Laboratories dosing very small amounts of liquid need a disposable tip for a hand pipette of 0.1 to 10 µL. The sample must touch only the tip, never the instrument. The user pushes a tip on, draws up liquid, checks the fill by eye, delivers it against the wall of a tube or well, and ejects the tip. A leak spoils the dose, and hundreds of hard pushes a day hurt the hand.

The tip must fit existing equipment:

- **Pipette cone:** 3.1 mm across at its end, widening by 0.07 mm per mm; it seats 5 mm deep. The standard socket is 3.4 mm across at the top face and narrows at the same rate for 8 mm.
- **Ejector sleeve:** bore under 5.9 mm. It starts 0.5 to 2 mm above a seated tip and travels 4 mm.
- **Rack:** 4.0 mm holes at 9 mm pitch. The deck carries the tip while the pipette is pushed in.

Tips meet water, buffers, ethanol and dilute bleach. Some lots are sterilised by radiation, others in an autoclave. Nothing may leach into the sample. Demand is 50 million a year.

| Target | Limit |
|---|---|
| Fill readable by eye | at 2 and 10 µL, within 15% |
| Force to seat the tip | 50 N at most |
| Force to eject it | 5 to 45 N |
| Seating depth | 5 ± 0.5 mm |
| Air between a full sample and the cone | 10 mm or more |
| Overall length | 35 mm at most |
| Greatest width | 7 mm at most |
| Reach below the rack's deck | 20 to 27 mm |
| Width at the delivery end | 1.0 mm at most |
| Side load at the delivery end | 0.2 N, springs straight |
| Mass | 0.15 g at most |
| Temperature | -20 to 121 °C; seals after 20 minutes at 121 °C |

---

**What the hand and the rack ask for**

The tip has two jobs that pull apart. The top must grip a rigid cone firmly enough to be airtight, yet let go under a thumb. The rest must be a slim, clear tube that handles a tenth of a microlitre. The largest load is the push onto the cone, up to 50 N, and in the rack it all passes into the deck around a 4.0 mm hole. At the other end there is only 0.2 N sideways.

So I split the length into a short, thick hub and a thin barrel. Giving the barrel the hub's 0.8 mm wall would add about 100 mm³ of plastic, or 0.09 g, and take the tip past 0.15 g. The hub is 6.7 mm high and holds the whole 5 mm of cone. The barrel below it is 24.3 mm long, for 31 mm overall.

The hub has to end in something that rests on the deck. Six free rib ends would save plastic, but 0.7 mm round ribs centred on the hole's edge bear on only about 1.15 mm². At 50 N that is 43 MPa, enough to crush a soft plastic. A closed shoulder 4.5 mm across bears on π/4 × (4.5² − 4.0²) = 3.3 mm², or 15 MPa. I take the shoulder. Six low ribs still run up the hub, their ends flush with the shoulder, which makes it 4.7 mm across there. The barrel starts at 3.6 mm with a 0.15 mm root radius, which spreads to about 3.9 mm and so still enters the hole.

**Material**

The wall must stretch, stay clear enough to read, and bear ethanol, bleach and 121 °C. Polystyrene softens below that temperature, and polyethylene is too close to melting. Polycarbonate is stiffer, so the same stretch stresses it more, with ethanol present to crack it. I choose natural medical polypropylene of a grade that bears irradiation, without colour or release agent. It is a soft grade, of about 1050 MPa instead of 1400, to keep the push onto the cone within 50 N.

**A seal that lives with 0.02 mm**

The obvious socket is the plain standard taper. At 5 mm deep the cone is 0.05 mm larger than that taper everywhere. Below a lead-in, 3.2 mm of wall would press: 2π × 1050 MPa × 0.0126 mid-wall strain × 0.8 × 3.2 ≈ 210 N of radial grip. With friction of 0.2 and the taper's slope of 0.035, that takes 210 × 0.235 = 49 N to seat. Friction of 0.28 makes it 210 × 0.315 = 66 N, before any tolerance on the socket. It is too much.

Instead, only one narrow ring presses. It sits 3.5 mm below the rim, 3.135 mm across, with a land 0.2 mm wide. The cone's 3.1 mm end passes through it, and the flank first touches when the end is 4.0 mm deep. At 5 mm the press is 0.07 mm on the diameter, a hoop strain of 0.07 / 3.135 = 2.2%. I estimate the grip at 120 N, still to be tested. That gives 120 × 0.235 = 28 N to seat and 120 × 0.165 = 20 N to release. The taper's slope is well below any likely friction, so the tip locks without a catch.

The hub's wall is 0.8 mm at the ring because the hub is the spring. At 0.3 mm the grip would fall to 45 N or less. With a ring 0.02 mm large and friction of 0.12, only 32 × 0.085 = 2.7 N would hold the tip, under the 5 N floor.

One ring alone would let the tip rock, so a short guide band under the lead-in stands 0.02 mm clear of the seated cone, on the diameter. With only 0.01 mm, a band 0.02 mm small would press on the cone and add to the push. Below the ring the wall clears the cone by 0.03 mm on the diameter, then closes back to the standard taper between 5.5 and 6 mm. The cone's end meets the wall at about 5.4 mm. This soft stop matters because the ejector may start only 0.5 mm above the rim.

The lead-in is a funnel 4.6 mm wide and 1.8 mm deep, which catches a cone up to 0.75 mm off centre. The hub is only 4.85 mm across below it, so a straight hub would leave 0.125 mm of wall at the mouth. I flare the outside with the funnel, up to a 6.5 mm rim with a flat top for the ejector. A 5.9 mm rim would be wide enough for the funnel, but a sleeve with a bore close to 5.9 mm would barely catch it.

**A bore that can be read**

The orifice is 0.4 mm; a free drop of 0.1 µL is 0.58 mm across. With 0.25 mm of wall the nose is 0.9 mm. The bore widens smoothly, with no ledge to hold liquid, and I place the marks where its volume reaches the two fills. Up to 5.3 mm it holds 2.0 µL, and up to 12.2 mm it holds 9.9 µL. Printed lines would need another operation and ink close to the sample. Outside steps of 0.05 mm a side come free with the shape.

**Getting it off the core**

Drawn tube could make the barrel but not the socket. At 50 million a year I injection mould it: 64 cavities at 10 s a shot give 23,000 an hour, or about 2,200 hours a year. The gate goes in the rim's edge, so melt runs from the thick hub to the thin nose and the gate stays off the ejector's face.

The mould parts under the rim. Every outside diameter below it grows towards the rim, with at least 1.7° of draft except on the ribs' flanks, so the cavity pulls off along the axis and leaves no seam along the barrel. Where two cavity inserts meet round the hub I allow a 0.02 mm step, wider above so that it releases.

A polished core pin forms the bore. A shallow groove just above the ring keeps the tip on the pin as the mould opens. Groove and ring must then strip off: each stretches the wall by about 0.065 mm on 3.1 to 3.3 mm, or 2%, which warm polypropylene survives. One ground pin sets both ring and guide band, which I tolerance at ±0.02 mm.

There is nothing to assemble or buy in. Tips are moulded, stripped, inspected for short shots and blocked bores, then racked or bagged.

**Against the brief**

- **Seating force: to be tested.** By estimate it is 28 N as drawn. A ring 0.02 mm small with friction of 0.28 gives about 154 × 0.315 = 49 N, only 1 N inside the limit. Polypropylene of 1400 MPa would grip a third harder and make this 206 × 0.315 = 65 N.
- **Ejection force: to be tested.** By estimate it is 20 N as drawn, 86 × 0.085 = 7.3 N at the loose end and 154 × 0.245 = 38 N at the tight end. The stiffer polypropylene would take 50 N there.
- **Ejector contact: to be tested.** The sleeve pushes the tip at least 2 mm and the ring lets go after 1 mm. Even with the widest bore, at least (6.5 − 5.9) / 2 = 0.3 mm of rim a side lies under a centred sleeve.
- **Seating depth: to be tested,** since the hand sets it. The ring's tolerance moves the seat by 0.3 mm either way, and the stop starts at 5.4 mm.
- **Readable fill: volumes met,** at 2.0 and 9.9 µL. An error of 0.035 mm on the bore would shift the lower one by 10%. Whether a 0.05 mm step is easy to see is to be tested.
- **Air gap: met,** 13.8 mm, and 13.4 mm at the soft stop. The price is 71 µL of air below the cone in an empty tip, which grows by about 0.24 µL per degree of warming. Delivery at 0.1 µL must be tested.
- **Length, width, reach and delivery end: met,** at 31, 6.5, 24.3 and 0.9 mm.
- **Side load: met.** The worst section is at the lower mark: 0.2 N × 5.3 mm × 0.725 / 0.177 mm⁴ = 4.3 MPa. Even doubled by the step's sharp corner, that is under half the 20 MPa or more at which such polypropylene yields.
- **Mass: met.** 120 mm³ × 0.0009 g/mm³ = 0.11 g.
- **Temperature: missed at -20 °C by estimate.** Mounting there is still to be tested, as is the seal, new and after 20 minutes at 121 °C. The cold stiffens polypropylene by more than a third, so tight tips would then need over 65 N, a miss. Before release the press must come down to about 0.045 mm and the ring's tolerance to ±0.01 mm, or the buyer must confirm that tips are only stored so cold. Loose tips would then still hold with 60 × 0.085 = 5.1 N, and tight ones, at 94 × 0.315 = 30 N, could stiffen by two thirds. With less press but still ±0.02 mm, loose tips would fall under the 5 N floor. That stays open.
- **Leaching: not shown yet.** Colour and release agent are left out, but what the grade's stabilisers give off after irradiation and autoclaving must be measured in the liquids of the brief.

The main weakness is the ±0.02 mm on the ring. A moulder who holds only ±0.035 mm gets a press anywhere from 0.035 to 0.105 mm, and the tight tips can need 180 × 0.315 = 57 N. The guide band can also lose its 0.02 mm of clearance, at the tight end of its tolerance or once the cone goes about 0.3 mm past its 5 mm seat, and beyond that add to the force. I accept a precision tool as the price of a seal in one piece.

design.py (build123d, millimetres) builds the pieces and their assembly, and ends with product, the parts list, where each made piece names the folder of its shop programs. Its other words: bodies: what moves as one, the first standing still; order: each copy with the way it comes from, and how far; yearly: how many are made in a year; spec: the ratings, loads, sizes and flows of such a product; tolerances: datums, sizes and fits that matter, by piece.

FILE: design.py
"""Disposable pipette tip, 0.1-10 µL: one moulding in clear polypropylene."""
from math import atan2, cos, degrees, radians

from build123d import *


# Outside; heights are measured from the nose
LENGTH = 31
RIM_D, RIM_T = 6.5, 0.3  # the ejector, with a bore under 5.9, bears on the rim
FLARE_H = 1.8  # the hub flares out to the rim, round the funnel
HUB_TOP_D, HUB_END_D, HUB_H = 4.85, 4.5, 6.7
SEAM_Z, SEAM_D, SEAM_STEP = 26.6, 4.65, 0.02  # fine line round the hub, where two inserts of the cavity meet
RIBS, RIB_W, RIB_TOP_D, RIB_END_D = 6, 0.7, 5.7, 4.7
BARREL_D = 3.6  # hangs in tip hole 10 (4.0), with the shoulder on the rack's deck
ROOT_R = 0.15  # under the shoulder
UPPER_MARK_Z, UPPER_MARK_D = 12.2, 2.05  # 10 µL
LOWER_MARK_Z, LOWER_MARK_D = 5.3, 1.45
MARK_STEP = 0.05
NOSE_D = 0.9

# Inside; depths are measured from the rim
MOUTH_D = 4.6
SOCKET_D, SOCKET_TAPER, SOCKET_DEPTH = 3.4, 0.07, 8  # standard taper of tip 10
CONE_D, SEAT_DEPTH = 3.1, 5  # the end of tip cone 10, and where it seats
GUIDE_RELIEF = 0.035  # a side, off the taper: the band under the funnel just clears the seated cone and keeps the tip from rocking
GROOVE_DEPTH, GROOVE_W, GROOVE_CUT = 2.5, 1, 0.085  # keeps the tip on the mould's core
RING_W, RING_LAND, RING_PRESS = 1, 0.2, 0.07  # sealing ring under the groove; its land presses so much on the seated cone's diameter
RELIEF, RELIEF_DEPTH, STOP_DEPTH = 0.04, 5.5, 6  # under the ring the wall clears the cone, then closes to the taper as a soft stop
SOCKET_TOLERANCE = 0.02  # either way on the diameters of ring and guide band, which one ground core pin forms
NOSE_WALL, UPPER_WALL = 0.25, 0.3  # up to the lower mark, and at the upper one

RIM_Z = LENGTH - RIM_T
FLARE_Z = LENGTH - FLARE_H
SHOULDER_Z = LENGTH - HUB_H
ORIFICE_D = NOSE_D - 2 * NOSE_WALL
RING_DEPTH = GROOVE_DEPTH + (GROOVE_W + RING_W) / 2
RING_D = CONE_D + SOCKET_TAPER * (SEAT_DEPTH - RING_DEPTH) - RING_PRESS  # the cone's end passes it, and the cone's flank wedges in it
RING_RISE = (SOCKET_D - SOCKET_TAPER * RING_DEPTH - RING_D) / 2


def socket(depth, out=0):
    """Radius and height of the socket's taper at a depth below the rim."""
    return (SOCKET_D - SOCKET_TAPER * depth) / 2 + out, LENGTH - depth


def make_body():
    """The outside of the tip, solid: stepped barrel, ribbed hub and rim."""
    root = Vector(BARREL_D / 2, SHOULDER_Z)
    with BuildPart() as body:
        with BuildSketch(Plane.XZ) as outline:
            with BuildLine():
                Polyline(
                    (0, 0), (NOSE_D / 2, 0),
                    (LOWER_MARK_D / 2, LOWER_MARK_Z), (LOWER_MARK_D / 2 + MARK_STEP, LOWER_MARK_Z),
                    (UPPER_MARK_D / 2, UPPER_MARK_Z), (UPPER_MARK_D / 2 + MARK_STEP, UPPER_MARK_Z),
                    root, (HUB_END_D / 2, SHOULDER_Z),
                    (SEAM_D / 2, SEAM_Z), (SEAM_D / 2 + SEAM_STEP, SEAM_Z), (HUB_TOP_D / 2, FLARE_Z),
                    (RIM_D / 2, RIM_Z), (RIM_D / 2, LENGTH), (0, LENGTH), close=True)
            make_face()
            fillet(outline.vertices().sort_by_distance(root)[0], ROOT_R)
        revolve(axis=Axis.Z)

        # Round ribs rise from the shoulder, step out at the seam and run out to points in the flare
        foot = Vector(0, (RIB_END_D - RIB_W) / 2, SHOULDER_Z)
        run = Vector(0, (RIB_TOP_D - RIB_END_D) / 2, RIM_Z - SHOULDER_Z)
        with BuildPart(mode=Mode.PRIVATE) as rib:
            for low, high, step in (SHOULDER_Z, SEAM_Z, 0), (SEAM_Z, RIM_Z, SEAM_STEP):
                with BuildSketch(Plane(foot + run * (low - SHOULDER_Z) / run.Z)):
                    Circle(RIB_W / 2 + step)
                extrude(amount=run.length * (high - low) / run.Z, dir=run.normalized())
        with PolarLocations(0, RIBS):
            add(rib)
    return body.part


def make_bore():
    """The passage: funnel, socket with guide band, groove, sealing ring and relief, and the smooth taper to the orifice."""
    with BuildPart() as bore:
        with BuildSketch(Plane.XZ):
            with BuildLine():
                groove = ThreePointArc(socket(GROOVE_DEPTH - GROOVE_W / 2, GUIDE_RELIEF), socket(GROOVE_DEPTH, GROOVE_CUT), socket(GROOVE_DEPTH + GROOVE_W / 2, RELIEF))
                land = Line(socket(RING_DEPTH - RING_LAND / 2, -RING_RISE), socket(RING_DEPTH + RING_LAND / 2, -RING_RISE))
                TangentArc(land @ 0, groove @ 1, tangent=-(land % 0))
                flank = TangentArc(land @ 1, socket(RING_DEPTH + RING_W / 2, RELIEF), tangent=land % 1)
                Polyline(
                    flank @ 1, socket(RELIEF_DEPTH, RELIEF), socket(STOP_DEPTH), socket(SOCKET_DEPTH),
                    (UPPER_MARK_D / 2 - UPPER_WALL, UPPER_MARK_Z), (LOWER_MARK_D / 2 - NOSE_WALL, LOWER_MARK_Z), (ORIFICE_D / 2, 0),
                    (0, 0), (0, LENGTH), (MOUTH_D / 2, LENGTH), socket(FLARE_H, GUIDE_RELIEF), groove @ 0)
            make_face()
        revolve(axis=Axis.Z)
    return bore.part


def make_tip():
    with BuildPart() as tip:
        add(make_body())
        add(make_bore(), mode=Mode.SUBTRACT)
    return tip.part


LEAN = degrees(atan2((RIM_D - NOSE_D) / 2, RIM_Z))
LYING = Pos(LENGTH / 2, 0, NOSE_D / 2 * cos(radians(LEAN))) * Rot(0, LEAN - 90, 0)

if __name__ == "__main__":
    assembly = Compound(children=[
        LYING * make_tip(),  # Tip-1
    ])

# Handling, in N and mm; the hub's grip on the cone grows evenly from the ring's first touch to the seat
WEIGHT, GRIP, FRICTION = 0.001, 120, 0.2
PUSH_ON, BREAKAWAY = (round(GRIP * (FRICTION + way * SOCKET_TAPER / 2)) for way in (1, -1))
LIFT = 30
CELSIUS = [-20, 121]  # freezer to autoclave
SEAL_BANDS = socket(RING_DEPTH, -RING_RISE), socket((FLARE_H + GROOVE_DEPTH - GROOVE_W / 2) / 2, GUIDE_RELIEF)
RIM_FACE = ((MOUTH_D + RIM_D) / 4, 0, LENGTH)
FIRST_TOUCH = SEAT_DEPTH - RING_PRESS / SOCKET_TAPER
ORIFICE, HUB, MOUTH = ((LYING * Pos(0, 0, z)).position for z in (ORIFICE_D, LENGTH - HUB_H / 2, RIM_Z))


def act(name, mate, by, curve, at=HUB):
    return {"act": name, "mate": mate, "from": curve[0][0], "to": curve[-1][0], "grip": "Tip-1", "at": at, "by": [by], "curve": curve, "source": "worked"}


product = {
    "name": "Pipette tip, 0.1-10 µL",
    "yearly": 50_000_000,
    "pieces": {"Tip": {"folder": "tip", "material": "PP medical", "finish": "clear"}},  # natural, slightly milky PP of a soft grade, about 1050 MPa, that bears irradiation
    "bodies": {"tip": ["Tip-1"]},
    "order": [{"put": ["Tip-1"]}],
    "tolerances": {"Tip": {"datums": [RIM_FACE],
                           "features": [{"at": [r, 0, z], "size": [-SOCKET_TOLERANCE, SOCKET_TOLERANCE]} for r, z in SEAL_BANDS]}},
    "spec": {
        "size": [LENGTH, RIM_D, RIM_D],
        "grams": 0.11,
        "mates": [["Tip-1", "tip 10"]],
        "wetted": ["Tip-1"],
        "meets": ["water", "ethanol", "bleach", "autoclave"],
        "range_c": CELSIUS,
        "celsius": CELSIUS,
        "drop_mm": 1000,
        # Liquid rises only to the upper mark; from there to the mouth the passage carries air
        "flows": [{"of": "water", "bar": 0.02, "in": ORIFICE, "out": MOUTH, "bore": ORIFICE_D}],
        # From "tip on" onward the hand holds the pipette, whose cone and ejector move the tip
        "acts": [
            act("lift", "bench", "weight", [[0, WEIGHT], [LIFT, WEIGHT]]),
            act("tip into rack", "tip hole 10", "weight", [[0, -WEIGHT], [SHOULDER_Z, -WEIGHT]]),
            act("tip on", "tip cone 10", "hoop stretch and friction of the sealing ring on the cone",
                [[0, 0], [FIRST_TOUCH, 0], [SEAT_DEPTH, PUSH_ON]]),
            act("tip out of rack", "tip hole 10", "weight", [[0, WEIGHT], [SHOULDER_Z, WEIGHT]]),
            act("tip eject", "tip cone 10", "friction of the sealing ring on the cone",
                [[SEAT_DEPTH, BREAKAWAY], [FIRST_TOUCH, 0], [0, 0]], at=(LYING * Pos(RIM_FACE)).position),
        ],
    },
}
